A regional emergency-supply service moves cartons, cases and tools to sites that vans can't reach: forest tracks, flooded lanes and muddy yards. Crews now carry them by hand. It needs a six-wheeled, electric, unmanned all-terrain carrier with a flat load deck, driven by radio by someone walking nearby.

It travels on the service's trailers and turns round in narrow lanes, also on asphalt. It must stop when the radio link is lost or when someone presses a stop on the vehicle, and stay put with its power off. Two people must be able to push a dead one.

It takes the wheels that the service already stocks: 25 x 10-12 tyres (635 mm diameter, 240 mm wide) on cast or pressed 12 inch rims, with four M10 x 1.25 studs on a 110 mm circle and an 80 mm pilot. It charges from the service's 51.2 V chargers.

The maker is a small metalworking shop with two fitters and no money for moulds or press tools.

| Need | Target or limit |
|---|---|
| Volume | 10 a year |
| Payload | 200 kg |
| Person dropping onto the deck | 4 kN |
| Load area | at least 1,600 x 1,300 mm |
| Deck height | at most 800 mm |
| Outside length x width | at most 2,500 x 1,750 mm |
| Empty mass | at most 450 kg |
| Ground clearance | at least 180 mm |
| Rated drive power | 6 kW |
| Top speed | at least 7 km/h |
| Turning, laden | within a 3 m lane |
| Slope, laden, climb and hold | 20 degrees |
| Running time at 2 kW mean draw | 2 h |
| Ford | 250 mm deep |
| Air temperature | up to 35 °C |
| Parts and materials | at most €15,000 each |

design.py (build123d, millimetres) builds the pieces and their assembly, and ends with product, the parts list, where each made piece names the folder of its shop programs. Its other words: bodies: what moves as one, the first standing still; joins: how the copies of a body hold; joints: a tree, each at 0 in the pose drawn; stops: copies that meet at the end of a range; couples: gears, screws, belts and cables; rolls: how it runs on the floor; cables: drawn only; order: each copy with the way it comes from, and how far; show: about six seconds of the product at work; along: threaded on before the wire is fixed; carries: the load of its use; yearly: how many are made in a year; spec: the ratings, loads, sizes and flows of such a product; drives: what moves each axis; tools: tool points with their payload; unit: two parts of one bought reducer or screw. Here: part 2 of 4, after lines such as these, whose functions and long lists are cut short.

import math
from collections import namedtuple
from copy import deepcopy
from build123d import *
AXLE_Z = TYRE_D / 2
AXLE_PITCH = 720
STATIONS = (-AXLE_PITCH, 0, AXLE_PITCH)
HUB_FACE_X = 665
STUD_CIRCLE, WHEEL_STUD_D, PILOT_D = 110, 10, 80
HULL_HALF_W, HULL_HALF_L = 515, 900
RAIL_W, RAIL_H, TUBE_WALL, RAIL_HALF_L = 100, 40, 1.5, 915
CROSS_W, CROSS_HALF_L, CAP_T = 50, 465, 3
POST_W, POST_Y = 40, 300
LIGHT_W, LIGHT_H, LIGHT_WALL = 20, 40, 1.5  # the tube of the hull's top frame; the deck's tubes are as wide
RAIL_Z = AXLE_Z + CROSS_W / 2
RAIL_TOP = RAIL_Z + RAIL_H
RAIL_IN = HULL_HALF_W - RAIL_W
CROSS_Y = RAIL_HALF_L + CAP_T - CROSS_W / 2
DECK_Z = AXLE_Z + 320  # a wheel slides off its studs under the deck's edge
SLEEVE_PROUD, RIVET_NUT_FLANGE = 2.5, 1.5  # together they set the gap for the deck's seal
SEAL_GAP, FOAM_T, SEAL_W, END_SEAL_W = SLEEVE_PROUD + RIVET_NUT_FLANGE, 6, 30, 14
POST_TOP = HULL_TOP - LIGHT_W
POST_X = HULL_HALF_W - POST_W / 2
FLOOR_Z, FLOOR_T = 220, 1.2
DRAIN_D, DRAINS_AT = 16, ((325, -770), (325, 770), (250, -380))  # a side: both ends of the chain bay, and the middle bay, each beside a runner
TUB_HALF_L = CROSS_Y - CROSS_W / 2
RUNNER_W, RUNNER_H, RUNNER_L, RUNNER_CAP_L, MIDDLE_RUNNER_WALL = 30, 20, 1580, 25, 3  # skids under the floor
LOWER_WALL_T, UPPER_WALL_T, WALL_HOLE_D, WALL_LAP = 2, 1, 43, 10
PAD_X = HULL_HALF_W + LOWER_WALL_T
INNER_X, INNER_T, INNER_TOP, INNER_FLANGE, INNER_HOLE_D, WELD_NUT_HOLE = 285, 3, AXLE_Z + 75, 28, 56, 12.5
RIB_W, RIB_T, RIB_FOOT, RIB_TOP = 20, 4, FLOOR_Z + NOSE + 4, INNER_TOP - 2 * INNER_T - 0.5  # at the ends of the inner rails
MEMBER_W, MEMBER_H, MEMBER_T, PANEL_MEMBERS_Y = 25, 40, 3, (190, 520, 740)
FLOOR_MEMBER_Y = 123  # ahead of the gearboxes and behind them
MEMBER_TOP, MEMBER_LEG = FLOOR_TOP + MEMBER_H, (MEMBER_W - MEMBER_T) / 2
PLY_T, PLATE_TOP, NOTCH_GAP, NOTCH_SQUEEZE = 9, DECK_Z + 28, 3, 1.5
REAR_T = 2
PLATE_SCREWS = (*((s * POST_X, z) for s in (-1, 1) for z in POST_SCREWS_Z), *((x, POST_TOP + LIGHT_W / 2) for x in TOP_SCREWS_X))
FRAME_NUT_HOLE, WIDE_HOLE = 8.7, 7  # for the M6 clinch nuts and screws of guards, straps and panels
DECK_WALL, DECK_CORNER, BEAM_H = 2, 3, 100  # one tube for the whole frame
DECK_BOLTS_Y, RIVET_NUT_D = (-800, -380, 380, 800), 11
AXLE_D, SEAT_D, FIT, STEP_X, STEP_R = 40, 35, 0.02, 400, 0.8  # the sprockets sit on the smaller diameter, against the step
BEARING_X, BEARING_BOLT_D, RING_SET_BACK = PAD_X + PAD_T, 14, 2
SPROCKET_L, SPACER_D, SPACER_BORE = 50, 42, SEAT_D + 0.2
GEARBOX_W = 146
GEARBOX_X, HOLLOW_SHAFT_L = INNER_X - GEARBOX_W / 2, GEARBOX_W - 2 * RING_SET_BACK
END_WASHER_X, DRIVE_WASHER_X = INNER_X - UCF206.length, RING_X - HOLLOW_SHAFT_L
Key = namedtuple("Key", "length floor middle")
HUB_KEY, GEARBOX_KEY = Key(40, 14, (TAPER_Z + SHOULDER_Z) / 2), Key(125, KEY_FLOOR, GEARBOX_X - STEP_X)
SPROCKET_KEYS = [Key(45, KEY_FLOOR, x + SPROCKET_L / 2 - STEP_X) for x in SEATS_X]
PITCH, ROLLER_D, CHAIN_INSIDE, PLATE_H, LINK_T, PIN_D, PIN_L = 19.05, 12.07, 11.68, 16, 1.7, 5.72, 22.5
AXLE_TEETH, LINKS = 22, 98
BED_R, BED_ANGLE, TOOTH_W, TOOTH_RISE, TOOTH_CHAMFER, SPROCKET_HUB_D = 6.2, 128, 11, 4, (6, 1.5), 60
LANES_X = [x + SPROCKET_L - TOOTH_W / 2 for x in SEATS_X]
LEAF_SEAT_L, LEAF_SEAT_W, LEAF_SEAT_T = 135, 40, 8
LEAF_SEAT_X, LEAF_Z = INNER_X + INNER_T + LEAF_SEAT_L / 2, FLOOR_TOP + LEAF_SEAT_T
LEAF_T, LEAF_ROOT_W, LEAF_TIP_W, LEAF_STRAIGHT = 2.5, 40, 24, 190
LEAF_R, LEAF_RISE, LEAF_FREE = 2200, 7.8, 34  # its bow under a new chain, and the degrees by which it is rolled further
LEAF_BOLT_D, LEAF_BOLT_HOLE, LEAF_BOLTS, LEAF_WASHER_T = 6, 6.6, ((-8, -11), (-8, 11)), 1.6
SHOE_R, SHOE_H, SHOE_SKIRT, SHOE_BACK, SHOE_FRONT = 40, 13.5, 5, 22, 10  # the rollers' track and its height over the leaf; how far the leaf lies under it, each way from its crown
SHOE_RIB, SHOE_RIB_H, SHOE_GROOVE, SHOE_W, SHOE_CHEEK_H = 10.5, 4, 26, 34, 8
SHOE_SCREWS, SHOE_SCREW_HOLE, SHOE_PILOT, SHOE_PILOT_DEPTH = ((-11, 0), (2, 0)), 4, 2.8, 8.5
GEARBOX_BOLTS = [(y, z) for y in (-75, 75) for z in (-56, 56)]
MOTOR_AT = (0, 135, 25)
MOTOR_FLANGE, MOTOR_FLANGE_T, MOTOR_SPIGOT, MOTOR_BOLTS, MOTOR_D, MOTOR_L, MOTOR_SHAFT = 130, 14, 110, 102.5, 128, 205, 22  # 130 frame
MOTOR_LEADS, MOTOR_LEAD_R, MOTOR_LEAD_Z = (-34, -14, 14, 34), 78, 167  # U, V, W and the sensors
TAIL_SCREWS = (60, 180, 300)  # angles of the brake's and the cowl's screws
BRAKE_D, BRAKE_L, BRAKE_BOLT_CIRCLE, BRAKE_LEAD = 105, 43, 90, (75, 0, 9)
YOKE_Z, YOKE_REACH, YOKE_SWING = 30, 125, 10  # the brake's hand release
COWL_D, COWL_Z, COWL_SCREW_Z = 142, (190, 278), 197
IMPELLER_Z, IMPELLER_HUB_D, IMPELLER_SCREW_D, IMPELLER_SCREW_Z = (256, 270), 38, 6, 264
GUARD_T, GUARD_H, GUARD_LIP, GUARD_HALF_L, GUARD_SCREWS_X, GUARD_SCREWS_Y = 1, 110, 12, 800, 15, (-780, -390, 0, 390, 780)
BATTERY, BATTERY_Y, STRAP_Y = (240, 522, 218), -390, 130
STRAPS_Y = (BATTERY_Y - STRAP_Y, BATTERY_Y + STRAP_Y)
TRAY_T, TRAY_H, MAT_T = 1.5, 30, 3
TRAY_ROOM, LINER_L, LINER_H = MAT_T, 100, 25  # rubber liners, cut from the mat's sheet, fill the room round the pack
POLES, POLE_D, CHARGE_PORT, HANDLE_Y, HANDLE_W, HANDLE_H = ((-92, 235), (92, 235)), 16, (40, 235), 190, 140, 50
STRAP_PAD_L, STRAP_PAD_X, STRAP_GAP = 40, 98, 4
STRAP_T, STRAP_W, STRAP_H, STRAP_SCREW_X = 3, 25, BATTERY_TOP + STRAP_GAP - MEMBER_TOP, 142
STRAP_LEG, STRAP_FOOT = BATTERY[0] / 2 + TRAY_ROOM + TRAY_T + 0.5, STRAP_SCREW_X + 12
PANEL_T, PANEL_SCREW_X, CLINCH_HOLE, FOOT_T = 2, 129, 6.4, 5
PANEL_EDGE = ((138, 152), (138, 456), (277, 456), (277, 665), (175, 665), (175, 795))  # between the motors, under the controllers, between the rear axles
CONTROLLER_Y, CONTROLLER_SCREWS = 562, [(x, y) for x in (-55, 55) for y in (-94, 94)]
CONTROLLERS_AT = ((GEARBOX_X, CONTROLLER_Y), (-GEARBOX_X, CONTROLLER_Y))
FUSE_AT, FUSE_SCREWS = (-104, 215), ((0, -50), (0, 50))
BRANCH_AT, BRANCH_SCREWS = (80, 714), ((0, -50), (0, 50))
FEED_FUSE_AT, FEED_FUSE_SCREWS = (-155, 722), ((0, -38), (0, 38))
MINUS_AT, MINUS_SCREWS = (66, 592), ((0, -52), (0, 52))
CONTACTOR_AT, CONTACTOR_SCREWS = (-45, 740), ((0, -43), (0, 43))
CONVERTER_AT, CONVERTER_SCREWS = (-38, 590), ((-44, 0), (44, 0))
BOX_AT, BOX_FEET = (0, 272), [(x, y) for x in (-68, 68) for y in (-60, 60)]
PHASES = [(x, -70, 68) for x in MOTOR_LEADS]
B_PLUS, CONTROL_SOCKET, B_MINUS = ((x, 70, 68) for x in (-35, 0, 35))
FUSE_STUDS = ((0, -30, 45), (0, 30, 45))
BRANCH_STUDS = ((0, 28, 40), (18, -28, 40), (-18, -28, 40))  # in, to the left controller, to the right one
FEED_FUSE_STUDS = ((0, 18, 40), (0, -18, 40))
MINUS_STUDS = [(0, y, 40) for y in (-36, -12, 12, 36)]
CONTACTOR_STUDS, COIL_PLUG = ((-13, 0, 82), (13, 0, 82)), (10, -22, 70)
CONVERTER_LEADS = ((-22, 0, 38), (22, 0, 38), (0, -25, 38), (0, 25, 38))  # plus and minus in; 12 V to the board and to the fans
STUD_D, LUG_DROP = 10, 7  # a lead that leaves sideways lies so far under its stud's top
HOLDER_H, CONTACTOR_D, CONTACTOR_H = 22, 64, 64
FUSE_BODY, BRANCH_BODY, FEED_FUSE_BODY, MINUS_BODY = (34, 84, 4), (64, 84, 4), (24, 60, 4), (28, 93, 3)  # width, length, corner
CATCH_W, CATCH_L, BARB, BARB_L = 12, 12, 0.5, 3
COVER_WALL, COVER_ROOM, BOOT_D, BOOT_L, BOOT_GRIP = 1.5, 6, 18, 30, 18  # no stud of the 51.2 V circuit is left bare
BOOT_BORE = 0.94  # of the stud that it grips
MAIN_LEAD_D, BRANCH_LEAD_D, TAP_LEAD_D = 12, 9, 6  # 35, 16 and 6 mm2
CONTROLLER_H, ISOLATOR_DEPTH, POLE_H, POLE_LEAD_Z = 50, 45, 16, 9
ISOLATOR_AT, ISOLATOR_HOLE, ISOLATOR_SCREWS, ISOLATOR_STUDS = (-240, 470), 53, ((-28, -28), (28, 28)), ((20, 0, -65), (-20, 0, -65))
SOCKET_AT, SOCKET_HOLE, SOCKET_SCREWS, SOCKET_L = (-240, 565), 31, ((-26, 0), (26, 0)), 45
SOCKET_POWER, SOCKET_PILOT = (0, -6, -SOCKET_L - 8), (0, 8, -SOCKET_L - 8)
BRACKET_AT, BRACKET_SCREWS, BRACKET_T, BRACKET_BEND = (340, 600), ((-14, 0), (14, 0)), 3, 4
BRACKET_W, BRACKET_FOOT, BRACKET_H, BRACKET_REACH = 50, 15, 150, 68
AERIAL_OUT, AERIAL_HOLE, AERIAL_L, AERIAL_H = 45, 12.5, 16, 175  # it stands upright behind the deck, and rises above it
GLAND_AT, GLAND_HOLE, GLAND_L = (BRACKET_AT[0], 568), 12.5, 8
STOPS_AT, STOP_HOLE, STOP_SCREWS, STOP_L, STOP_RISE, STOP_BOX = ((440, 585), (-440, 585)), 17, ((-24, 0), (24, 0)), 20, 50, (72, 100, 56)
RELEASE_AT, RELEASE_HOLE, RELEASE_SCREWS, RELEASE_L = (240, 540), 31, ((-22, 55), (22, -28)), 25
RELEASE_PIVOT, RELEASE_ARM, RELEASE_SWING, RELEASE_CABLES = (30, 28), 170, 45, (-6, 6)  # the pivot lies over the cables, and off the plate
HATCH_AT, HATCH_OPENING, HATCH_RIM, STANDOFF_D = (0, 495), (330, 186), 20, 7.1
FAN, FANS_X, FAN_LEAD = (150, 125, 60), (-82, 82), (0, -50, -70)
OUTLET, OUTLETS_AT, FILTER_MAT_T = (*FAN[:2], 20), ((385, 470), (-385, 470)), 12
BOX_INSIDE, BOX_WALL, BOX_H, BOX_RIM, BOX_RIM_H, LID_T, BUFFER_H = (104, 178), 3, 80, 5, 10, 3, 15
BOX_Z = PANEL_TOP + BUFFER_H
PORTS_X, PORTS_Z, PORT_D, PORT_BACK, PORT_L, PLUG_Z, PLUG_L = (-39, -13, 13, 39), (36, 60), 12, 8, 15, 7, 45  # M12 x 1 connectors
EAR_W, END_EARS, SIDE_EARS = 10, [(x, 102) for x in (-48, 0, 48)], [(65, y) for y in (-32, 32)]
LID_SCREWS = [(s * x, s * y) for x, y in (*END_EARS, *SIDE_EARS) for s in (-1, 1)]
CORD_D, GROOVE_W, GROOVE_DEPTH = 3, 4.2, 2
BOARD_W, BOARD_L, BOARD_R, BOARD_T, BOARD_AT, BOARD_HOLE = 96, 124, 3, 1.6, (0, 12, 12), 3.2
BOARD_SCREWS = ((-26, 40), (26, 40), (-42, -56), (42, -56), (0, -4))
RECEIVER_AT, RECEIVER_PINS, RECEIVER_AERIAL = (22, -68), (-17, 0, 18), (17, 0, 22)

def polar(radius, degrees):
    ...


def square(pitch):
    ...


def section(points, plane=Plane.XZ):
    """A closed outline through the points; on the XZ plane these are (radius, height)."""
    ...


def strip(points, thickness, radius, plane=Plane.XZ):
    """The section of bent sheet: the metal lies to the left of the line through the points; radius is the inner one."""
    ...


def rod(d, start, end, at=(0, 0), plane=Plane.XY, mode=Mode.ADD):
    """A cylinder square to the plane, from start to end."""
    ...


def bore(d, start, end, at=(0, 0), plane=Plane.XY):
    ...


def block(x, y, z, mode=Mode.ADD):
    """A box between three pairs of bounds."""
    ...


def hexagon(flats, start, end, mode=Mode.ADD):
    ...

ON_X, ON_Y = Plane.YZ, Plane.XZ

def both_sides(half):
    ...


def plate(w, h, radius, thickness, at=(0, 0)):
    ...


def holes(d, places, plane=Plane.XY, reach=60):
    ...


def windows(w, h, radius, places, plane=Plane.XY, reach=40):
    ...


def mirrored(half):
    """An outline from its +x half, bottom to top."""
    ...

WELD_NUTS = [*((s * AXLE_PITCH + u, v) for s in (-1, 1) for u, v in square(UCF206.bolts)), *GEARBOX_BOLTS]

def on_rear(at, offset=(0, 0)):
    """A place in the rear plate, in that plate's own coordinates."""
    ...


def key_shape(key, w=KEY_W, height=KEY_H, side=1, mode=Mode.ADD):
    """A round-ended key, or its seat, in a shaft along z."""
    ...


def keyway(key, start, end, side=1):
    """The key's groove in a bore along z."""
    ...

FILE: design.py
def make_bearing_housing(unit):
    """A square flange unit with its outer ring and grease nipple."""
    boss, ring, collar, balls = unit.ring_d / 2 + 12, unit.ring_d / 2, unit.collar / 2 + 0.05, unit.balls
    with BuildPart() as housing:
        plate(unit.width, unit.width, (unit.width - unit.bolts) / 2, unit.flange)
        revolve(section([(0, 0), (boss, 0), (boss, unit.flange), (boss - 3, unit.height - 2), (boss - 5, unit.height), (0, unit.height)]), Axis.Z)
        rod(6, boss - 7, boss + 9, (0, balls + 4), ON_X)
        revolve(section([(0, 0), (ring + 1, 0), (ring + 1, balls - 11), (collar, balls - 11), (collar, balls - 6.05), (collar + 5.5, balls - 6.05), (collar + 5.5, balls + 6.05),
                         (collar, balls + 6.05), (collar, balls + 11), (ring - 1, balls + 11), (ring - 1, unit.height), (0, unit.height)]), Axis.Z, mode=Mode.SUBTRACT)
        holes(unit.hole, square(unit.bolts))
    return housing.part


COLLAR_TURNS = (-60, 60)


def make_bearing_ring(unit):
    """The insert's inner ring with its balls and its collar."""
    with BuildPart() as ring:
        rod(unit.collar, RING_SET_BACK, unit.length)
        rod(unit.collar + 11, unit.balls - 6, unit.balls + 6)
        holes(unit.bore, [(0, 0)])
        for turn in COLLAR_TURNS:
            bore(unit.screw_d, 0, unit.collar, (0, unit.screw_z), radial(turn))
    return ring.part


def make_v_ring():
    """V-40A at its fitted width of 7; its lip presses on the wall at z = 0."""
    with BuildPart() as ring:
        revolve(section([(19.4, 7), (19.4, 2), (24.5, -0.3), (25.5, -0.3), (22, 2.5), (25, 2.5), (25, 7)]), Axis.Z)
    return ring.part


# ================================================================ chain drive
def pitch_radius(teeth):
    return PITCH / 2 / math.sin(math.pi / teeth)


def tooth_gap(teeth):
    """The ISO 606 gap that lies on +x: the roller's bed, and two flanks that run out beyond the tips."""
    flank, out = 0.12 * ROLLER_D * (teeth + 2), 180 - BED_ANGLE / 2
    roller, way = Vector(pitch_radius(teeth), 0), Vector(polar(1, out))
    root, seat = roller - Vector(BED_R, 0), roller + way * BED_R
    end = seat + way * flank + Vector(polar(flank, out + 180 + math.degrees(11 / flank)))
    other = lambda p: Vector(p.X, -p.Y)
    with BuildSketch() as gap:
        with BuildLine():
            bed = ThreePointArc(other(seat), root, seat)
            TangentArc(seat, end, tangent=bed % 1)
            TangentArc(other(seat), other(end), tangent=-(bed % 0))
            Line(end, other(end))
        make_face()
    return gap.sketch


def toothed_disc(teeth):
    """About the XY plane, with a tooth on +x, over the keyway."""
    tip, half, (rise, side) = pitch_radius(teeth) + TOOTH_RISE, TOOTH_W / 2, TOOTH_CHAMFER
    revolve(section(both_sides([(0, half), (tip - rise, half), (tip, half - side)])), Axis.Z)
    gap = tooth_gap(teeth)
    with BuildSketch() as gaps:
        add([gap.rotate(Axis.Z, (k + 0.5) * 360 / teeth) for k in range(teeth)])
    extrude(gaps.sketch, TOOTH_W, both=True, mode=Mode.SUBTRACT)


def make_axle_sprocket():
    """A stock sprocket with its hub on the inner side, bored and keywayed by its supplier."""
    front, back, r = TOOTH_W / 2, TOOTH_W / 2 - SPROCKET_L, SEAT_D / 2
    with BuildPart() as sprocket:
        toothed_disc(AXLE_TEETH)
        rod(SPROCKET_HUB_D, back, 0)
        revolve(section([(0, back), (r + 1, back), (r, back + 1), (r, front - 1), (r + 1, front), (0, front)]), Axis.Z, mode=Mode.SUBTRACT)
        for side in (1, -1):
            keyway(SPROCKET_KEYS[0], back, front, side)
    return sprocket.part


LEAF_LEAD = (LEAF_R + LEAF_T) * math.tan(math.radians(LEAF_RISE) / 2)
LEAF_KNEE = Pos(LEAF_SEAT_W / 2 + LEAF_LEAD, 0, 0) * Rot(0, -LEAF_RISE, 0)  # where the undersides of its root and of its straight end would meet
LEAF_TIP = LEAF_KNEE * Pos(LEAF_LEAD + LEAF_STRAIGHT, 0, 0)  # its underside, under the shoe's crown
SHOE_SEAT = LEAF_TIP * Pos(0, 0, LEAF_T)


def leaf_plan(end):
    """The leaf's outline, to its end: it tapers from the seat to the shoe, which evens out its stress."""
    half = [(-LEAF_SEAT_W / 2, LEAF_ROOT_W / 2), (LEAF_SEAT_W / 2, LEAF_ROOT_W / 2), (end - SHOE_FRONT - SHOE_BACK, LEAF_TIP_W / 2), (end, LEAF_TIP_W / 2)]
    return section(both_sides(half)[::-1], Plane.XY)


def make_tensioner_leaf():
    """Hard spring strip, rolled to a bow; its origin is on its seat, under the middle axle."""
    knee, end = LEAF_KNEE.position, (LEAF_TIP * Pos(SHOE_FRONT, 0, 0)).position
    with BuildPart() as leaf:
        extrude(strip([(-LEAF_SEAT_W / 2, 0), (knee.X, 0), (end.X, end.Z)], LEAF_T, LEAF_R), LEAF_ROOT_W, both=True)
        extrude(leaf_plan(end.X), 2 * end.Z, both=True, mode=Mode.INTERSECT)
        holes(LEAF_BOLT_HOLE, LEAF_BOLTS)
        holes(SHOE_SCREW_HOLE, SHOE_SCREWS, Plane(LEAF_TIP), 5)
    return leaf.part


def make_tensioner_shoe():
    """The rollers ride on its rib, and two cheeks keep the chain on it; a pocket takes the leaf's tip, on which its origin lies."""
    floor, rim, axis_z = SHOE_R - SHOE_RIB_H, SHOE_R + SHOE_CHEEK_H, SHOE_H - SHOE_R
    half = [(SHOE_R, SHOE_RIB / 2 - 0.5), (SHOE_R - 0.5, SHOE_RIB / 2), (floor, SHOE_RIB / 2), (floor, SHOE_GROOVE / 2), (rim - 2, SHOE_GROOVE / 2), (rim, SHOE_GROOVE / 2 + 1.5), (rim, SHOE_W / 2), (0, SHOE_W / 2)]
    with BuildPart() as shoe:
        revolve(section(both_sides(half), Plane.XY.offset(axis_z)), Axis((0, 0, axis_z), (0, 1, 0)))
        block((-SHOE_BACK, rim), (-SHOE_W, SHOE_W), (-SHOE_SKIRT, rim), Mode.INTERSECT)
        block((-SHOE_BACK, SHOE_FRONT + 0.5), (-LEAF_TIP_W / 2 - 0.3, LEAF_TIP_W / 2 + 0.3), (-SHOE_SKIRT, 0), Mode.SUBTRACT)
        holes(SHOE_PILOT, SHOE_SCREWS, reach=SHOE_PILOT_DEPTH)
    return shoe.part


def make_tensioner_seat():
    """Flat bar under the middle axle, tapped for both leaves of its side, whose moments cancel in it."""
    with BuildPart() as seat:
        Box(LEAF_SEAT_L, LEAF_SEAT_W, LEAF_SEAT_T)
        holes(LEAF_BOLT_D, [(lane - LEAF_SEAT_X - s * across, s * along) for lane, s in zip(LANES_X, (1, -1)) for along, across in LEAF_BOLTS])
    return seat.part


def chain_pins(wheels, links):
    """The pins of a chain that runs anticlockwise round wheels (centre, radius), from the bottom of the first; one of negative radius lies outside the loop."""
    pairs = list(zip(wheels, [*wheels[1:], wheels[0]]))
    headings = [math.atan2(b[1] - a[1], b[0] - a[0]) - math.asin((rb - ra) / math.dist(a, b)) for (a, ra), (b, rb) in pairs]
    touch = lambda centre, r, heading: Vector(centre) + Vector(math.sin(heading), -math.cos(heading)) * r
    legs = []  # (links in it, the point at a share of it)
    for k, (centre, r) in enumerate([*wheels, wheels[0]]):
        start, end = headings[k - 1] if k else 0, headings[k] if k < len(wheels) else 0
        turn = (end - start) % math.copysign(math.tau, r)
        legs.append((turn / (2 * math.asin(PITCH / 2 / r)), lambda f, c=centre, r=r, a=start, t=turn: touch(c, r, a + t * f)))
        if k < len(wheels):
            a, b = touch(centre, r, end), touch(*pairs[k][1], end)
            legs.append(((b - a).length / PITCH, lambda f, a=a, b=b: a + (b - a) * f))
    pins, whole = [], sum(n for n, _ in legs)
    for k in range(links):
        along = k * whole / links
        for n, point in legs:
            if along < n:
                pins.append(point(along / n))
                break
            along -= n
    return pins


SHOE_AXIS = (Pos(0, 0, LEAF_Z - AXLE_Z) * SHOE_SEAT * Pos(0, 0, SHOE_H - SHOE_R)).position
PINS = chain_pins([((0, 0), pitch_radius(AXLE_TEETH)), ((SHOE_AXIS.X, SHOE_AXIS.Z), -SHOE_R - ROLLER_D / 2), ((AXLE_PITCH, 0), pitch_radius(AXLE_TEETH))], LINKS)


def make_chain():
    """Inner and outer links in turn, with rollers and pins."""
    links = [Location((a + b) / 2, math.degrees(math.atan2(b.Y - a.Y, b.X - a.X))) for a, b in zip(PINS, [*PINS[1:], PINS[0]])]
    with BuildPart() as roller:
        rod(ROLLER_D, -CHAIN_INSIDE / 2, CHAIN_INSIDE / 2)
        rod(PIN_D, -PIN_L / 2, PIN_L / 2)
    with BuildPart() as chain:
        for places, inside, height in ((links[::2], CHAIN_INSIDE / 2, PLATE_H), (links[1::2], CHAIN_INSIDE / 2 + LINK_T + 0.1, PLATE_H - 2)):
            with BuildSketch(Plane.XY.offset(inside), Plane.XY.offset(-inside - LINK_T)):
                with Locations(*places):
                    SlotCenterToCenter(PITCH, height)
            extrude(amount=LINK_T, clean=False)
        with Locations(*PINS):
            add(roller.part, clean=False)
    return chain.part


def make_chain_guard():
    """A wall that keeps the cables out of a chain bay; its origin is on the inner rail's top."""
    wall = INNER_FLANGE - GUARD_T
    with BuildPart() as guard:
        extrude(strip([(2 * INNER_T, 0), (wall, 0), (wall, GUARD_H), (wall + GUARD_LIP, GUARD_H)], GUARD_T, 2), GUARD_HALF_L, both=True)
        holes(WIDE_HOLE, [(GUARD_SCREWS_X, y) for y in GUARD_SCREWS_Y], reach=5)
    return guard.part


# ================================================================ drive unit (bought)
MOTOR_PLANE = Plane(MOTOR_AT, x_dir=(0, 0, 1), z_dir=(0, 1, 0))


def make_gearbox_case():
    """Alike on both sides, each with four pads round the hollow shaft."""
    side = GEARBOX_W / 2
    with BuildPart() as case:
        block((7 - side, side - 7), (-92, 100), (-82, 99))
        fillet(case.edges().filter_by(Axis.X), 20)
        for y in (-43, -3, 37):
            block((11 - side, side - 11), (y, y + 6), (-88, 105))
        rod(80, 4 - side, side - 4, plane=ON_X)
        for at in GEARBOX_BOLTS:
            rod(28, -side, side, at, ON_X)
        rod(MOTOR_SPIGOT, -40, -20, plane=MOTOR_PLANE)
        with BuildSketch(MOTOR_PLANE):
            RectangleRounded(MOTOR_FLANGE, MOTOR_FLANGE, 8)
        extrude(amount=-20)
        block((-46, 46), (-66, 66), (-68, 68), Mode.SUBTRACT)
        holes(50.1, [(0, 0)], ON_X, side)
        holes(11, GEARBOX_BOLTS, ON_X, side)
        bore(MOTOR_SPIGOT + 0.05, -5, 0, plane=MOTOR_PLANE)
        bore(48, -10, 0, plane=MOTOR_PLANE)
        bore(40.1, -70, 0, plane=MOTOR_PLANE)
        for at in square(MOTOR_BOLTS):
            bore(8, -19, 0, at, MOTOR_PLANE)
    return case.part


def make_gearbox_output():
    """Its hollow shaft and its wheel."""
    half = HOLLOW_SHAFT_L / 2
    with BuildPart() as output:
        rod(50, -half, half)
        rod(120, 15, 45.95)
        rod(64, -45.95, -35)
        revolve(section(both_sides([(0, half), (SEAT_D / 2 + 1, half), (SEAT_D / 2, half - 1)])), Axis.Z, mode=Mode.SUBTRACT)
        for side in (1, -1):
            keyway(GEARBOX_KEY, -half, half, side)
    return output.part


def make_gearbox_input():
    """Its hollow shaft and pinion; z is 0 on the motor's face."""
    with BuildPart() as shaft:
        rod(40, -70, -6)
        rod(46, -9.95, -6)
        rod(46, -75, -69.05)
        rod(28, -110, -75)
        bore(MOTOR_SHAFT, -52, 0)
        block((0, 13.8), (-3, 3), (-52, 0), Mode.SUBTRACT)
    return shaft.part


def radial(angle):
    """A plane through the z axis whose normal points out at this angle; "at" is (across, z) on it."""
    return Plane(Rot(0, 0, angle) * Location(ON_X))


def make_motor_case():
    """Ribbed case with the stator, a terminal box with four glands, and three lugs for the cowl."""
    with BuildPart() as case:
        rod(MOTOR_D, 0, MOTOR_L)
        with BuildSketch(Plane.XY.offset(30)):
            with PolarLocations(MOTOR_D / 2, 24, 7.5):
                Rectangle(10, 8)
        extrude(amount=MOTOR_L, mode=Mode.SUBTRACT)
        plate(MOTOR_FLANGE, MOTOR_FLANGE, 8, MOTOR_FLANGE_T)
        rod(MOTOR_SPIGOT, -4, 0)
        block((42, 92), (-44, 44), (60, MOTOR_LEAD_Z - 12))
        for y in MOTOR_LEADS:
            rod(18, MOTOR_LEAD_Z - 12, MOTOR_LEAD_Z, (MOTOR_LEAD_R, y))
        bore(80, 28, MOTOR_L - 28)
        bore(25.1, -4, MOTOR_L)
        holes(9, square(MOTOR_BOLTS), reach=MOTOR_FLANGE_T)
        for angle in TAIL_SCREWS:
            rod(8, MOTOR_D / 2 - 2, COWL_D / 2 - 1.12, (0, COWL_SCREW_Z), radial(angle))
            bore(5, COWL_D / 2 - 14, COWL_D / 2, (0, COWL_SCREW_Z), radial(angle))
            bore(5, MOTOR_L - 14, MOTOR_L, polar(BRAKE_BOLT_CIRCLE / 2, angle))
    return case.part


def make_motor_rotor():
    """Magnet rotor, keyed for the gearbox, the brake and the impeller."""
    with BuildPart() as rotor:
        rod(25, -4, MOTOR_L)
        rod(36, 28.05, MOTOR_L - 28.05)
        rod(78.5, 42, MOTOR_L - 42)
        rod(MOTOR_SHAFT - FIT, -50, IMPELLER_Z[1])
        key_shape(Key(40, 7.5, -28), 6, 6)
        key_shape(Key(IMPELLER_Z[1] - MOTOR_L - 4, 7.5, (MOTOR_L + IMPELLER_Z[1]) / 2), 6, 6)
    return rotor.part


def make_brake_body():
    """Magnet, springs and armature, with a gland and the yoke's two pivots."""
    with BuildPart() as brake:
        rod(BRAKE_D, 0, BRAKE_L)
        chamfer(brake.edges().sort_by(Axis.Z)[-1], 2)
        rod(13, 50, BRAKE_LEAD[0], BRAKE_LEAD[1:], ON_X)
        rod(6, -BRAKE_D / 2 - 8, BRAKE_D / 2 + 8, (0, YOKE_Z), ON_Y)
        rod(10, -BRAKE_D / 2 - 2.5, BRAKE_D / 2 + 2.5, (0, YOKE_Z), ON_Y)
        bore(44, 0, BRAKE_L)
        bore(80, 3.95, 14.05)
        holes(5.5, [polar(BRAKE_BOLT_CIRCLE / 2, angle) for angle in TAIL_SCREWS])
    return brake.part


def make_brake_disc():
    with BuildPart() as disc:
        rod(40, 2, 22)
        rod(78, 4, 14)
        holes(MOTOR_SHAFT, [(0, 0)])
        block((0, 13.8), (-3, 3), (0, 30), Mode.SUBTRACT)
    return disc.part


def make_brake_yoke():
    """Pulled back, it lifts the armature off the disc; its origin is on its pivots."""
    inner = BRAKE_D / 2 + 2.6
    with BuildPart() as yoke:
        with BuildSketch():
            Circle(inner + 4)
            Circle(inner, mode=Mode.SUBTRACT)
            split(bisect_by=Plane.YZ)
            with Locations((-3, inner + 2), (-3, -inner - 2)):
                Rectangle(6, 4)
        extrude(amount=6, both=True)
        block((inner + 2, YOKE_REACH + 6), (-5, 5), (-2.5, 2.5))
        holes(6.1, [(0, 0)], ON_Y, BRAKE_D)
    return yoke.part


def make_impeller():
    """Radial blades, for either way round; its hub slides on over the key, and has a set screw opposite."""
    start, end = IMPELLER_Z
    with BuildPart() as impeller:
        rod(IMPELLER_HUB_D, start, end)
        rod(90, start, start + 2)
        with BuildSketch(Plane.XY.offset(start)):
            with PolarLocations(40, 11):
                Rectangle(46, 2)
        extrude(amount=end - start)
        bore(MOTOR_SHAFT, start, end)
        bore(IMPELLER_SCREW_D, -IMPELLER_HUB_D / 2, 0, (0, IMPELLER_SCREW_Z), ON_X)
        block((0, 13.8), (-3, 3), IMPELLER_Z, Mode.SUBTRACT)
    return impeller.part


def make_cowl():
    """Leads the impeller's air along the motor's ribs; slotted for the brake's gland and yoke, with a stop for the release cable."""
    start, end = COWL_Z
    with BuildPart() as cowl:
        rod(COWL_D, start, end)
        block((COWL_D / 2 - 3, YOKE_REACH + 7), (-7, 7), (end - 4, end))
        block((COWL_D / 2 - 3, YOKE_REACH - 20), (-1.5, 1.5), (end - 14, end))
        bore(COWL_D - 2, start, end - 1)
        with BuildSketch(Plane.XY.offset(end)):
            for y in range(-45, 46, 10):
                with Locations((0, y)):
                    SlotOverall(2 * round(math.sqrt(58 ** 2 - y * y)), 7)
        extrude(amount=-1, mode=Mode.SUBTRACT)
        block((COWL_D / 2 - 5, COWL_D), (-8, 8), (start, end - 22), Mode.SUBTRACT)
        bore(5.5, end - 4, end, (YOKE_REACH, 0))
        for angle in TAIL_SCREWS:
            bore(5.5, COWL_D / 2 - 5, COWL_D, (0, COWL_SCREW_Z), radial(angle))
    return cowl.part


# ================================================================ battery and electrics
def posts(d, places):
    for x, y, top in places:
        rod(d, 1, top, (x, y))


def make_battery():
    """With a carrying handle at each end of its lid."""
    top = BATTERY[2]
    with BuildPart() as battery:
        plate(*BATTERY[:2], 8, top)
        for y in (-HANDLE_Y, HANDLE_Y):
            with BuildSketch(ON_Y.offset(y)):
                with Locations((0, top)):
                    RectangleRounded(HANDLE_W, 2 * HANDLE_H, 20)
                    RectangleRounded(HANDLE_W - 28, 2 * HANDLE_H - 28, 10, mode=Mode.SUBTRACT)
            extrude(amount=10, both=True)
        posts(POLE_D, [(*at, BATTERY[2] + POLE_H) for at in POLES])
        posts(24, [(*CHARGE_PORT, BATTERY[2] + 14)])
    return battery.part


def make_pole_boot():
    """Stretched over a pole and its lug; its sleeve takes the lead."""
    with BuildPart() as boot:
        rod(POLE_D + 8, 0, POLE_H + 5)
        fillet(boot.edges().sort_by(Axis.Z)[-1], 3)
        rod(MAIN_LEAD_D + 4, -BOOT_L, 0, (0, POLE_LEAD_Z), ON_Y)
        bore(BOOT_BORE * POLE_D, 0, POLE_H + 2)
        bore(MAIN_LEAD_D + 0.4, -BOOT_L, 0, (0, POLE_LEAD_Z), ON_Y)
    return boot.part


def make_terminal_boot():
    """Slid down its lead, and stretched over the stud and its lug."""
    stud, lead, skin = BOOT_BORE * STUD_D / 2, MAIN_LEAD_D / 2 + 0.2, BOOT_D / 2
    with BuildPart() as boot:
        revolve(section([(stud, 0), (skin, 0), (skin, BOOT_GRIP + 2), (lead + 1.3, BOOT_L), (lead, BOOT_L), (lead, BOOT_GRIP - 1), (stud, BOOT_GRIP - 2)]), Axis.Z)
    return boot.part


def holder(body):
    """The body of a fuse holder or stud block, with a notch in each side for its cover's barbs."""
    plate(*body, HOLDER_H)
    top = HOLDER_H - CATCH_L + 0.1
    for s in (-1, 1):
        block((s * (body[0] / 2 - BARB - 0.3), s * body[0]), (-CATCH_W / 2 - 0.2, CATCH_W / 2 + 0.2), (top - BARB_L - 0.3, top), Mode.SUBTRACT)


def make_cover(body, studs):
    """Snaps onto its holder, over fuse and studs; the leads pass through its top."""
    w, length, corner = body
    high = max(top for _, _, top in studs) + COVER_ROOM - HOLDER_H
    side, tip = w / 2 + 0.1, -CATCH_L - BARB_L
    catch = [(side - 1, 8), (side - 1, 0), (side, 0), (side, -CATCH_L), (w / 2 - BARB, -CATCH_L), (side, tip), (side + COVER_WALL, tip), (side + COVER_WALL, 6)]
    with BuildPart() as cover:
        plate(w, length, corner, high + COVER_WALL)
        for s in (-1, 1):
            extrude(section([(s * x, z) for x, z in catch]), CATCH_W / 2, both=True)
        windows(w - 2 * COVER_WALL, length - 2 * COVER_WALL, corner - COVER_WALL, [(0, 0)], reach=high)
        holes(MAIN_LEAD_D + 0.4, [(x, y) for x, y, _ in studs], Plane.XY.offset(high), COVER_WALL)
    return cover.part


def make_battery_tray():
    x, y = (side / 2 + TRAY_ROOM + TRAY_T for side in BATTERY[:2])
    bend = 2 * TRAY_T
    with BuildPart() as tray:
        extrude(strip([(-x, TRAY_H), (-x, 0), (x, 0), (x, TRAY_H)], TRAY_T, TRAY_T), y - bend - 3, both=True)
        extrude(strip([(-y, TRAY_H), (-y, 0), (y, 0), (y, TRAY_H)], TRAY_T, TRAY_T, ON_X), x - bend - 3, both=True)
        windows(170, 190, 20, [(0, 0)], reach=5)
        windows(170, 60, 20, [(0, -195), (0, 195)], reach=5)
    return tray.part


def make_battery_mat():
    with BuildPart() as mat:
        plate(BATTERY[0] - 4, BATTERY[1] - 4, 8, MAT_T)
        windows(170, 190, 20, [(0, 0)])
    return mat.part


def make_tray_liner():
    """Stuck inside the tray's wall, so that the pack cannot shuffle as the vehicle skids."""
    with BuildPart() as liner:
        plate(LINER_L, LINER_H, 2, MAT_T)
    return liner.part


def make_battery_strap():
    """Holds the pack down on its mat through two foam pads."""
    x, foot = STRAP_LEG, STRAP_FOOT
    with BuildPart() as strap:
        extrude(strip([(-foot, 0), (-x, 0), (-x, STRAP_H), (x, STRAP_H), (x, 0), (foot, 0)], STRAP_T, STRAP_T), STRAP_W / 2, both=True)
        holes(WIDE_HOLE, [(-STRAP_SCREW_X, 0), (STRAP_SCREW_X, 0)], reach=5)
    return strap.part


def make_strap_pad():
    """Laid on the pack with its sticky face up, so that it stays with the strap."""
    with BuildPart() as pad:
        plate(STRAP_PAD_L, STRAP_W, 2, FOAM_T)
    return pad.part


def spread(at, offsets):
    return [(at[0] + x, at[1] + y) for x, y in offsets]

UNIT_SCREWS = [at for unit, screws in (*((at, CONTROLLER_SCREWS) for at in CONTROLLERS_AT), (FUSE_AT, FUSE_SCREWS), (BRANCH_AT, BRANCH_SCREWS), (FEED_FUSE_AT, FEED_FUSE_SCREWS),
                                       (MINUS_AT, MINUS_SCREWS), (CONTACTOR_AT, CONTACTOR_SCREWS), (CONVERTER_AT, CONVERTER_SCREWS)) for at in spread(unit, screws)]
PANEL_NUTS = UNIT_SCREWS + spread(BOX_AT, BOX_FEET)
PANEL_SCREWS = [(s * PANEL_SCREW_X, y) for y in PANEL_MEMBERS_Y for s in (-1, 1)]


def make_panel():
    """Carries all the switchgear in the fans' draught, on self-clinching nuts; its holes are placed from the hull's centre."""
    with BuildPart() as panel:
        with BuildSketch() as outline:
            Polygon(*mirrored(PANEL_EDGE), align=None)
            fillet(outline.vertices(), 6)
        extrude(amount=PANEL_T)
        holes(WIDE_HOLE, PANEL_SCREWS)
        holes(CLINCH_HOLE, PANEL_NUTS)
    return panel.part


def make_motor_controller():
    """With its own fan on its fins, behind a grille."""
    with BuildPart() as controller:
        plate(130, 204, 6, FOOT_T)
        plate(130, 174, 6, CONTROLLER_H)
        for x in range(-54, 55, 9):
            block((x - 1.5, x + 1.5), (-48, 48), (CONTROLLER_H, 63))
        block((-40, 40), (-40, 40), (63, 78))
        bore(74, 76, 78)
        posts(STUD_D, [*PHASES[:3], B_PLUS, B_MINUS])
        posts(16, [PHASES[3], CONTROL_SOCKET])
        holes(5.5, CONTROLLER_SCREWS)
    return controller.part


def make_fuse():
    """ANL fuse on its holder."""
    with BuildPart() as fuse:
        plate(34, 114, 5, FOOT_T)
        holder(FUSE_BODY)
        block((-10, 10), (-38, 38), (HOLDER_H, 24))
        block((-11, 11), (-17, 17), (HOLDER_H, 33))
        posts(STUD_D, FUSE_STUDS)
        holes(5.5, FUSE_SCREWS)
    return fuse.part


def make_branch_fuses():
    """Two MIDI fuses on one feed stud."""
    with BuildPart() as fuses:
        plate(30, 114, 5, FOOT_T)
        holder(BRANCH_BODY)
        block((-27, 27), (16, 38), (HOLDER_H, 24))
        for x, _, _ in BRANCH_STUDS[1:]:
            block((x - 6, x + 6), (-34, 20), (HOLDER_H, 24))
            block((x - 8, x + 8), (-16, 4), (HOLDER_H, 30))
        posts(STUD_D, BRANCH_STUDS)
        holes(5.5, BRANCH_SCREWS)
    return fuses.part


def make_feed_fuse():
    """Fed by a short lead from the contactor's live stud; it carries the converter's current only."""
    with BuildPart() as fuse:
        plate(24, 90, 5, FOOT_T)
        holder(FEED_FUSE_BODY)
        block((-6, 6), (-9, 9), (HOLDER_H, 30))
        posts(STUD_D, FEED_FUSE_STUDS)
        holes(5.5, FEED_FUSE_SCREWS)
    return fuse.part


def make_minus_block():
    with BuildPart() as bar:
        plate(28, 116, 5, FOOT_T)
        holder(MINUS_BODY)
        posts(STUD_D, MINUS_STUDS)
        holes(5.5, MINUS_SCREWS)
    return bar.part


def make_contactor():
    with BuildPart() as contactor:
        plate(26, 100, 10, FOOT_T)
        rod(CONTACTOR_D, 0, CONTACTOR_H)
        block((-1.5, 1.5), (-26, 12), (CONTACTOR_H, 80))
        posts(STUD_D, [*CONTACTOR_STUDS, COIL_PLUG])
        holes(5.5, CONTACTOR_SCREWS)
    return contactor.part


def make_contactor_cover():
    """Clips on over both studs; the converter's lead leaves through its side."""
    top = CONTACTOR_STUDS[0][2] - CONTACTOR_H
    high = top + COVER_ROOM
    with BuildPart() as cover:
        rod(CONTACTOR_D, 0, high + COVER_WALL)
        bore(CONTACTOR_D - 2 * COVER_WALL, 0, high)
        holes(MAIN_LEAD_D + 0.4, [(x, y) for x, y, _ in CONTACTOR_STUDS])
        holes(TAP_LEAD_D, [COIL_PLUG[:2]])
        bore(TAP_LEAD_D + 0.4, -CONTACTOR_D, 0, (0, top - LUG_DROP), ON_X)
    return cover.part


def make_converter():
    with BuildPart() as converter:
        plate(102, 24, 6, FOOT_T)
        plate(74, 74, 5, 32)
        posts(STUD_D, CONVERTER_LEADS)
        holes(5.5, CONVERTER_SCREWS)
    return converter.part


# In the rear plate: z = 0 is its outer face
def make_isolator():
    with BuildPart() as isolator:
        block((-35, 35), (-35, 35), (-REAR_T - 14, -REAR_T))
        fillet(isolator.edges().filter_by(Axis.Z), 6)
        rod(60, -ISOLATOR_DEPTH, -REAR_T)
        rod(ISOLATOR_HOLE - 1, -REAR_T, 8)
        block((-6, 6), (-23, 23), (8, 26))
        for x, y, end in ISOLATOR_STUDS:
            rod(STUD_D, end, -40, (x, y))
        for at in ISOLATOR_SCREWS:
            bore(5, -REAR_T - 13, 0, at)
    return isolator.part


def make_charge_socket():
    """The plug opens a switch in its body before the power contacts meet; that switch lies in the stop loop."""
    with BuildPart() as socket:
        plate(66, 42, 8, FOOT_T)
        rod(SOCKET_HOLE - 1, -SOCKET_L, 0)
        for d, (x, y, end) in ((14, SOCKET_POWER), (9, SOCKET_PILOT)):
            rod(d, end, -SOCKET_L, (x, y))
        rod(38, FOOT_T, 20)
        holes(5.5, SOCKET_SCREWS)
    return socket.part


def make_stop_box():
    """Screwed on from inside the hull; its lead leaves by a sealed stub in its back. It stands up past the plate's edge, beside the deck's frame."""
    w, h, depth = STOP_BOX
    with BuildPart() as box:
        plate(w, h, 6, depth, (0, h / 2 - 17))
        fillet(box.edges().group_by(Axis.Z)[-1], 3)
        rod(STOP_HOLE - 1, -STOP_L, 0)
        bore(22, depth - 18, depth, (0, STOP_RISE))
        for at in STOP_SCREWS:
            bore(5, 0, 13, at)
    return box.part


def make_stop_button():
    with BuildPart() as button:
        revolve(section([(0, -18), (11, -18), (11, 0), (15, 0), (15, 10), (9, 12), (9, 19), (20, 19), (20, 26), (15, 30), (0, 32)]), Axis.Z)
    return button.part


def make_release_base():
    """Two cheeks for the lever, a drum with its return spring, its switch, a buffer, and a sealed stub for both cables and the switch's lead."""
    rise, out = RELEASE_PIVOT
    with BuildPart() as base:
        plate(60, 103, 8, FOOT_T, (0, 13.5))
        rod(RELEASE_HOLE - 1, -RELEASE_L, 0)
        for x in (-13.1, 13.1):
            block((x - 3, x + 3), (rise - 14, rise + 14), (0, out))
            rod(28, x - 3, x + 3, (rise, out), ON_X)
        holes(8.1, [(rise, out)], ON_X)
        rod(24, 16.1, 28, (rise, out), ON_X)
        rod(12, 0, out - 4, (0, -28))
        holes(5.5, [(x, 0) for x in RELEASE_CABLES])
        holes(5.5, RELEASE_SCREWS)
    return base.part


def make_release_lever():
    """Both brakes are off only while a hand holds it up; let go, it springs back onto its buffer and they close. Its origin is on its pivot."""
    swing = math.radians(RELEASE_SWING)
    tail = (RELEASE_PIVOT[1] - FOOT_T - 4 * math.cos(swing)) / math.sin(swing)
    with BuildPart() as lever:
        block((-10, 10), (-RELEASE_ARM + 80, tail), (-4, 4))
        rod(18, -10, 10, plane=ON_X)
        rod(8, -16, 16, plane=ON_X)
        with BuildSketch(Plane.XY.offset(-4)):
            with Locations((0, 45 - RELEASE_ARM)):
                SlotOverall(90, 26, 90)
        extrude(amount=14)
    return lever.part


def filter_frame(frame, cut_out, depth, sheet):
    """A louvred grille outside, and a box for the mat that snaps into the sheet's cut-out."""
    box, half = cut_out - 0.4, cut_out / 2
    plate(frame, frame, 6, 6)
    extrude(section([(x * box / 2, y * box / 2) for x, y in ((-1, -1), (1, -1), (1, 1), (-1, 1))], Plane.XY), depth, dir=(0, 0, -1))
    for x, y in square(box):
        block((x - 2, x + 2), (y - 2, y + 2), (-depth, 0), Mode.SUBTRACT)
    for s in (-1, 1):
        extrude(section([(s * (half - 1), -sheet), (s * (half + 0.6), -sheet), (s * (half - 1), -sheet - 8)]), 15, both=True)
    block(*2 * [(4 - half, half - 4)], (-depth, 2), Mode.SUBTRACT)
    rows = int(box - 16) // 11
    windows(half - 14, 7, 2, [(s * (half - 6) / 2, 11 * (k - (rows - 1) / 2)) for s in (-1, 1) for k in range(rows)], reach=6)


def make_filter_mat():
    """Open-cell foam behind the grille, changed from outside; it passes the air, and keeps out dust and spray."""
    cut_out = FAN[1]
    with BuildPart() as mat:
        block(*2 * [(4 - cut_out / 2, cut_out / 2 - 4)], (2 - FILTER_MAT_T, 2))
    return mat.part


def make_filter_fan():
    """A 120 mm fan behind the mat, with a finger guard. Its wheel is left out"""
    depth = FAN[2]
    with BuildPart() as fan:
        filter_frame(*FAN, REAR_T)
        block((-60, 60), (-60, 60), (-depth, 38 - depth))
        bore(114, 2 - depth, 38 - depth)
        windows(40, 7, 2, [(s * 30, y) for s in (-1, 1) for y in range(-30, 31, 10)], Plane.XY.offset(-depth), 2)
        rod(40, -depth, 30 - depth)
        rod(10, FAN_LEAD[2], -depth, FAN_LEAD[:2])
    return fan.part


def make_air_outlet():
    with BuildPart() as outlet:
        filter_frame(*OUTLET, REAR_T)
    return outlet.part


def make_aerial_bracket():
    """Holds the aerial upright at the deck's level, clear of its metal frame."""
    with BuildPart() as bracket:
        extrude(strip([(-BRACKET_FOOT, 0), (BRACKET_H, 0), (BRACKET_H, BRACKET_REACH)], BRACKET_T, BRACKET_BEND, ON_X), BRACKET_W / 2, both=True)
        fillet(bracket.edges().filter_by(Axis.Y).group_by(Axis.Z)[-1], 10)
        holes(5.5, BRACKET_SCREWS, reach=BRACKET_T)
        holes(AERIAL_HOLE, [(0, AERIAL_OUT)], ON_Y.offset(-BRACKET_H), BRACKET_T)
    return bracket.part


def make_aerial():
    """A half-wave whip, which needs no ground plane, and bends aside for a load that overhangs."""
    with BuildPart() as aerial:
        revolve(section([(0, -AERIAL_L), (6, -AERIAL_L), (6, 0), (12, 0), (12, 8), (7, 16), (6, 45), (4, 55), (3.5, AERIAL_H - 2), (2, AERIAL_H), (0, AERIAL_H)]), Axis.Z)
    return aerial.part


def make_cable_gland():
    """M12 x 1.5; it seals and grips the aerial's lead."""
    with BuildPart() as gland:
        rod(12, -GLAND_L, 0)
        hexagon(15, 0, 14)
        rod(13, 14, 19)
        fillet(gland.edges().sort_by(Axis.Z)[-1], 3)
        holes(5, [(0, 0)])
    return gland.part


def box_ring(grow):
    """The control box's inner outline, grown."""
    with BuildSketch() as outline:
        RectangleRounded(BOX_INSIDE[0] + 2 * grow, BOX_INSIDE[1] + 2 * grow, 5 + grow)
    return outline.sketch


def lid_outline():
    with BuildSketch() as outline:
        add(box_ring(BOX_WALL + BOX_RIM))
        with Locations(*((x, 0) for x, _ in END_EARS)):
            SlotCenterToCenter(2 * END_EARS[0][1], EAR_W, 90)
        with Locations(*((0, y) for _, y in SIDE_EARS)):
            SlotCenterToCenter(2 * SIDE_EARS[0][0], EAR_W)
    return outline.sketch


CORD_PATH = (BOX_WALL + BOX_RIM) / 2
PORT_Y = BOX_INSIDE[1] / 2


def make_control_box():
    with BuildPart() as box:
        extrude(box_ring(BOX_WALL), BOX_H)
        extrude(Pos(0, 0, BOX_H - BOX_RIM_H) * lid_outline(), BOX_RIM_H)
        for y in {y for _, y in BOX_FEET}:
            plate(2 * BOX_FEET[-1][0] + 16, 20, 7, FOOT_T, (0, y))
        extrude(Pos(0, 0, BOX_WALL) * box_ring(0), BOX_H, mode=Mode.SUBTRACT)
        for at in spread(BOARD_AT, BOARD_SCREWS):
            rod(7, 1, BOARD_AT[2], at)
            bore(2.3, 3, BOARD_AT[2], at)
        groove = box_ring(CORD_PATH + GROOVE_W / 2) - box_ring(CORD_PATH - GROOVE_W / 2)
        extrude(Pos(0, 0, BOX_H - GROOVE_DEPTH) * groove, GROOVE_DEPTH, mode=Mode.SUBTRACT)
        holes(5.5, BOX_FEET, reach=FOOT_T)
        holes(2.3, LID_SCREWS, Plane.XY.offset(BOX_H), BOX_RIM_H)
        holes(PORT_D + 0.5, [(x, z) for x in PORTS_X for z in PORTS_Z], ON_Y.offset(-PORT_Y - BOX_WALL), BOX_WALL)
    return box.part


def make_box_lid():
    with BuildPart() as lid:
        extrude(lid_outline(), LID_T)
        holes(3.4, LID_SCREWS)
    return lid.part


def make_lid_cord():
    with BuildPart() as cord:
        path = box_ring(CORD_PATH).wire()
        with BuildSketch(Plane(path @ 0, z_dir=path % 0)):
            Circle(CORD_D / 2)
        sweep(path=path)
    return cord.part


def make_control_board():
    with BuildPart() as board:
        plate(BOARD_W, BOARD_L, BOARD_R, BOARD_T)
        holes(BOARD_HOLE, BOARD_SCREWS)
    return board.part


def make_receiver():
    with BuildPart() as receiver:
        plate(48, 28, 2, 14)
        posts(8, [RECEIVER_PINS, RECEIVER_AERIAL])
    return receiver.part


def make_rubber_buffer():
    """20 x 15, an M5 stud below and an M5 thread above."""
    with BuildPart() as buffer:
        rod(20, 0, BUFFER_H)
        rod(5, -8, 0)
        bore(5, BUFFER_H - 8, BUFFER_H)
    return buffer.part


def make_panel_socket():
    """Put through the wall from inside, so that the plug on its leads passes no hole; z = 0 is the wall's inner face."""
    with BuildPart() as socket:
        rod(11, -PORT_BACK, 0)
        hexagon(16, -3, 0)
        rod(PORT_D, 0, PORT_L)
        chamfer(socket.edges().sort_by(Axis.Z)[-1], 0.6)
    return socket.part


def make_cable_plug():
    """Moulded on its cable, with a screwed ring."""
    with BuildPart() as plug:
        revolve(section([(0, 0), (7.5, 0), (7.5, 13), (6, 14), (6, 32), (4, PLUG_L), (0, PLUG_L)]), Axis.Z)
        bore(PORT_D, 0, PORT_L - PLUG_Z)
    return plug.part


def make_cable_clip(width, height, foot):
    half = width / 2
    with BuildPart() as clip:
        extrude(strip([(-half - foot, 0), (-half, 0), (-half, height), (half, height), (half, 0), (half + foot, 0)], 1.5, 1), 8, both=True)
    return clip.part


# ================================================================ standard parts
HEX = {6: (10, 4), 8: (13, 5.3), 10: (16, 6.4), 12: (18, 7.5), 14: (21, 8.8)}  # flats, head


def shank(d, length):
    revolve(section([(0, 0), (d / 2, 0), (d / 2, 0.6 - length), (d / 2 - 0.6, -length), (0, -length)]), Axis.Z)


def make_bolt(d, length):
    """ISO 4017"""
    with BuildPart() as bolt:
        hexagon(HEX[d][0], 0, HEX[d][1])
        shank(d, length)
    return bolt.part


def make_nut(d, flats, height):
    with BuildPart() as nut:
        hexagon(flats, 0, height)
        holes(d, [(0, 0)])
    return nut.part


def make_washer(inside, outside, thickness):
    with BuildPart() as washer:
        rod(outside, 0, thickness)
        holes(inside, [(0, 0)])
    return washer.part


def make_cap_screw(d, length):
    """ISO 4762"""
    with BuildPart() as screw:
        rod({5: 8.5, 6: 10, 8: 13, 10: 16}[d], 0, d)
        shank(d, length)
        hexagon({5: 4, 6: 5, 8: 6, 10: 8}[d], 0.45 * d, d, Mode.SUBTRACT)
    return screw.part


def make_set_screw(d):
    """ISO 4026, as long as it is thick"""
    with BuildPart() as screw:
        shank(d, d)
        hexagon(d / 2, -0.38 * d, 0, Mode.SUBTRACT)
    return screw.part


def make_panel_bolt():
    """ISO 10642 M6 x 35"""
    with BuildPart() as bolt:
        shank(6, 35)
        revolve(section([(0, 0), (6.7, 0), (3, -3.7), (0, -3.7)]), Axis.Z)
        hexagon(4, -2.6, 0, Mode.SUBTRACT)
    return bolt.part


def make_tapping_screw(d, length):
    """Pan head with a cross recess."""
    head = [(d / 2, 0), (0.95 * d, 0), (0.95 * d, 0.48 * d), (0.63 * d, 0.83 * d), (0, 0.83 * d)]
    top = head[-1][1]
    with BuildPart() as screw:
        revolve(section([(0, -length), (0.1 * d, -length), (d / 2, 0.8 * d - length), *head]), Axis.Z)
        for w, h in ((0.45 * d, 0.1 * d), (0.1 * d, 0.45 * d)):
            block((-w, w), (-h, h), (top - 0.35 * d, top), Mode.SUBTRACT)
    return screw.part


def make_clinch_nut(d, hole, outside, height):
    with BuildPart() as nut:
        rod(outside, 0, height)
        rod(hole, -0.9, 0)
        holes(d, [(0, 0)])
    return nut.part


def make_rivet_nut():
    """M8, with a flat head that stands on a deck sleeve."""
    with BuildPart() as nut:
        rod(15, -RIVET_NUT_FLANGE, 0)
        rod(RIVET_NUT_D, 0, 15)
        holes(8, [(0, 0)])
    return nut.part


def make_weld_nut():
    """DIN 929 M10, with its pilot under z = 0."""
    with BuildPart() as nut:
        hexagon(17, 0, 8)
        rod(WELD_NUT_HOLE - 0.1, -1, 0)
        holes(10, [(0, 0)])
    return nut.part


# ================================================================ where each copy lies
# The left side (+x) is drawn; the right is the same parts, turned half round about the hull's centre. Both motors point to the rear.
SIDES = (Rot(0, 0, 0), Rot(0, 0, 180))
FACE_X, FACE_FRONT = Location(ON_X), Location(ON_Y)
OVER, ALONG_Y, UPRIGHT = Rot(180, 0, 0), Rot(0, 0, -90), Rot(0, -90, 0)


def both(*places):
    return [side * place for side in SIDES for place in places]


def on_x(x, y, z=AXLE_Z):
    """z points to +x, x points up."""
    return Location(Plane((x, y, z), x_dir=(0, 0, 1), z_dir=(1, 0, 0)))


def at_each(bases, *places):
    return [base * place for base in bases for place in places]


def points(places, z=0, turn=Rot(0, 0, 0)):
    return [Pos(x, y, z) * turn for x, y in places]


def meshed(teeth, pin, near=0):
    """How far a sprocket is turned, as near to this angle as may be, when one of its gaps holds the pin at (y, z) from its centre."""
    tooth = 360 / teeth
    angle = math.degrees(math.atan2(-pin[0], pin[1])) - tooth / 2
    return angle - round((angle - near) / tooth) * tooth


# The chains set how far each sprocket is turned
FAR_PIN = max(PINS, key=lambda pin: pin.X) - Vector(AXLE_PITCH, 0)
AXLE_TURNS = (meshed(AXLE_TEETH, (-FAR_PIN.X, FAR_PIN.Y), 240), meshed(AXLE_TEETH, (0, -1), -8), meshed(AXLE_TEETH, (FAR_PIN.X, FAR_PIN.Y), -208))

AXLE_LINES = both(*(on_x(0, y) for y in STATIONS))
AXLES = both(*(on_x(0, y) * Rot(0, 0, turn) for y, turn in zip(STATIONS, AXLE_TURNS)))
END_AXLES, DRIVE_AXLES = [AXLES[k] for k in (0, 2, 3, 5)], AXLES[1::3]
HUBS = at_each(AXLES, Pos(0, 0, HUB_FACE_X))
ALLOYS, STEELS = [HUBS[k] * Rot(0, 0, turn) for k, turn in ((0, -90), (2, 180), (3, -90), (5, 180))], HUBS[1::3]
STUDS = [polar(STUD_CIRCLE / 2, 90 * k) for k in range(4)]
OUTER_BEARINGS = at_each(AXLE_LINES, Pos(0, 0, BEARING_X))
INNER_BEARINGS = [AXLE_LINES[k] * Pos(0, 0, INNER_X) * OVER for k in (0, 2, 3, 5)]
SEATED = [(AXLES[3 * side + k], seat) for side in (0, 1) for k, seat in ((0, 1), (1, 1), (1, 0), (2, 0))]  # each sprocket's axle and seat
OPPOSITE = (Rot(0, 0, 0), Rot(0, 0, 180))
END_WASHERS = at_each(END_AXLES, Pos(0, 0, END_WASHER_X) * OVER) + at_each(DRIVE_AXLES, Pos(0, 0, DRIVE_WASHER_X) * OVER)
LEAVES = both(Pos(LANES_X[1], 0, LEAF_Z) * ALONG_Y, Pos(LANES_X[0], 0, LEAF_Z) * Rot(0, 0, 90))
GEARBOXES = [Pos(s * GEARBOX_X, 0, AXLE_Z) for s in (1, -1)]
GEARBOX_SEATS = at_each(AXLE_LINES[1::3], *points([(z, y) for y, z in GEARBOX_BOLTS], INNER_X - GEARBOX_W, OVER))
MOTORS = at_each(GEARBOXES, Location(MOTOR_PLANE))
BRAKES = at_each(MOTORS, Pos(0, 0, MOTOR_L))
RUNNERS_X, RUNNER_Z = [s * (INNER_X + INNER_T / 2) for s in (-1, 1, 0)], FLOOR_Z - RUNNER_H / 2
WALL_X = HULL_HALF_W - POST_W
FRONT, REAR = both(Pos(0, -HULL_HALF_L, RAIL_Z) * FACE_FRONT)
FRONT_FACE, REAR_FACE = FRONT * Pos(0, 0, PLY_T), REAR * Pos(0, 0, REAR_T)
HATCH_FACE = REAR_FACE * Pos(*on_rear(HATCH_AT), SEAL_GAP + REAR_T)
RELEASE = REAR_FACE * Pos(*on_rear(RELEASE_AT))
BRACKET = REAR_FACE * Pos(*on_rear(BRACKET_AT))
AERIAL = BRACKET * Pos(0, BRACKET_H, AERIAL_OUT) * Rot(-90, 0, 0)
ISOLATOR = REAR_FACE * Pos(*on_rear(ISOLATOR_AT))
STOPS = at_each([REAR_FACE, FRONT_FACE], *points(map(on_rear, STOPS_AT)))  # rear left, rear right, front right, front left
BOX = Pos(*BOX_AT, BOX_Z)
TRAY_SIDES = [Pos(0, BATTERY_Y, MEMBER_TOP + TRAY_H - LINER_H / 2) * turn for turn in OPPOSITE]
PORTS = at_each([BOX], *(Pos(x, PORT_Y, z) * Rot(-90, 0, 0) for z in PORTS_Z for x in PORTS_X))
BEAM_Z, POST_Z = DECK_Z + BEAM_H / 2, (RAIL_TOP + POST_TOP) / 2
STRAP_SCREWS, GUARD_SCREWS = [(s * STRAP_SCREW_X, y) for y in STRAPS_Y for s in (-1, 1)], [(INNER_X + GUARD_SCREWS_X, y) for y in GUARD_SCREWS_Y]
FANS, OUTLETS = [HATCH_FACE * Pos(x, 0, 0) for x in FANS_X], at_each([REAR_FACE], *points(map(on_rear, OUTLETS_AT)))
FRONT_POSTS = [Pos(s * POST_X, POST_W / 2 - HULL_HALF_L, POST_Z) * UPRIGHT for s in (-1, 1)]


def collar_screws(unit):
    return [Rot(0, 0, turn) * Pos((unit.bore - FIT) / 2 + unit.screw_d, 0, unit.screw_z) * FACE_X for turn in COLLAR_TURNS]


AT = {
    "Floor": [Pos(0, 0, FLOOR_Z)],
    "Runner": [Pos(x, 0, RUNNER_Z) * FACE_X for x in RUNNERS_X[:2]],
    "Middle runner": [Pos(0, 0, RUNNER_Z) * FACE_X],
    "Runner cap": [Pos(x, 0, RUNNER_Z) * side * Pos(0, (RUNNER_L - RUNNER_H) / 2, 0) * Rot(-135, 0, 0) for x in RUNNERS_X for side in SIDES],
    "Cross tube": both(Pos(0, -CROSS_Y, AXLE_Z)),
    "Cross tube cap": both(*(Pos(CROSS_HALF_L, s * CROSS_Y, AXLE_Z) * FACE_X for s in (-1, 1))),
    "Rail": both(Pos(RAIL_IN + RAIL_W / 2, 0, RAIL_Z + RAIL_H / 2) * ALONG_Y),
    "Rail cap": both(*(Pos(s * (RAIL_IN + RAIL_W / 2), -RAIL_HALF_L, RAIL_Z + RAIL_H / 2) * FACE_FRONT for s in (-1, 1))),
    "Post": both(*(Pos(POST_X, s * POST_Y, POST_Z) * UPRIGHT for s in (-1, 1))) + FRONT_POSTS,
    "Rear post": at_each(SIDES[1:], *FRONT_POSTS),
    "Top side tube": both(Pos(POST_X, 0, POST_TOP + LIGHT_W / 2) * ALONG_Y),
    "Top end tube": both(Pos(0, HULL_HALF_L - LIGHT_H / 2, POST_TOP + LIGHT_W / 2)),
    "Deck sleeve": both(*(Pos(POST_X, y, POST_TOP + LIGHT_W / 2) * UPRIGHT for y in DECK_BOLTS_Y)),
    "Lower wall": both(Pos(HULL_HALF_W, 0, AXLE_Z) * FACE_X),
    "Upper wall": [Pos(x, 0, RAIL_TOP) * FACE_X for x in (WALL_X - UPPER_WALL_T, -WALL_X)],
    "Air outlet": OUTLETS,
    "Outlet mat": OUTLETS,
    "Bearing pad": at_each(AXLE_LINES, Pos(0, 0, PAD_X)),
    "Inner rail": both(Pos(INNER_X, 0, AXLE_Z)),
    "Weld nut": both(*(on_x(INNER_X + INNER_T, y, AXLE_Z + z) for y, z in WELD_NUTS)),
    "End rib": both(*(Pos(INNER_X - RIB_W / 2, s * (TUB_HALF_L - FLOOR_T - RIB_T / 2), (RIB_FOOT + RIB_TOP) / 2) * UPRIGHT for s in (-1, 1))),
    "Battery member": [Pos(0, y + MEMBER_W / 2, MEMBER_TOP) * OVER for y in STRAPS_Y],
    "Floor member": both(Pos(0, MEMBER_W / 2 - FLOOR_MEMBER_Y, MEMBER_TOP) * OVER),
    "Panel member": [Pos(0, y + MEMBER_W / 2, MEMBER_TOP) * OVER for y in PANEL_MEMBERS_Y],
    "Frame clinch nut": points(STRAP_SCREWS + PANEL_SCREWS, MEMBER_TOP - MEMBER_T, OVER) + both(*points(GUARD_SCREWS, INNER_TOP - INNER_T, OVER)),
    "Battery tray": [Pos(0, BATTERY_Y, MEMBER_TOP)],
    "Tensioner seat": both(Pos(LEAF_SEAT_X, 0, LEAF_Z - LEAF_SEAT_T / 2)),
    "Drain valve": both(*points(DRAINS_AT, FLOOR_Z)),
    "Front plate": [FRONT],
    "Rear plate": [REAR],
    "Rear plate screw": at_each([REAR_FACE], *points(map(on_rear, PLATE_SCREWS))),
    "Notch seal": both(*(Pos(RAIL_IN, y, RAIL_Z) * FACE_FRONT for y in (-HULL_HALF_L, HULL_HALF_L + FOAM_T))),
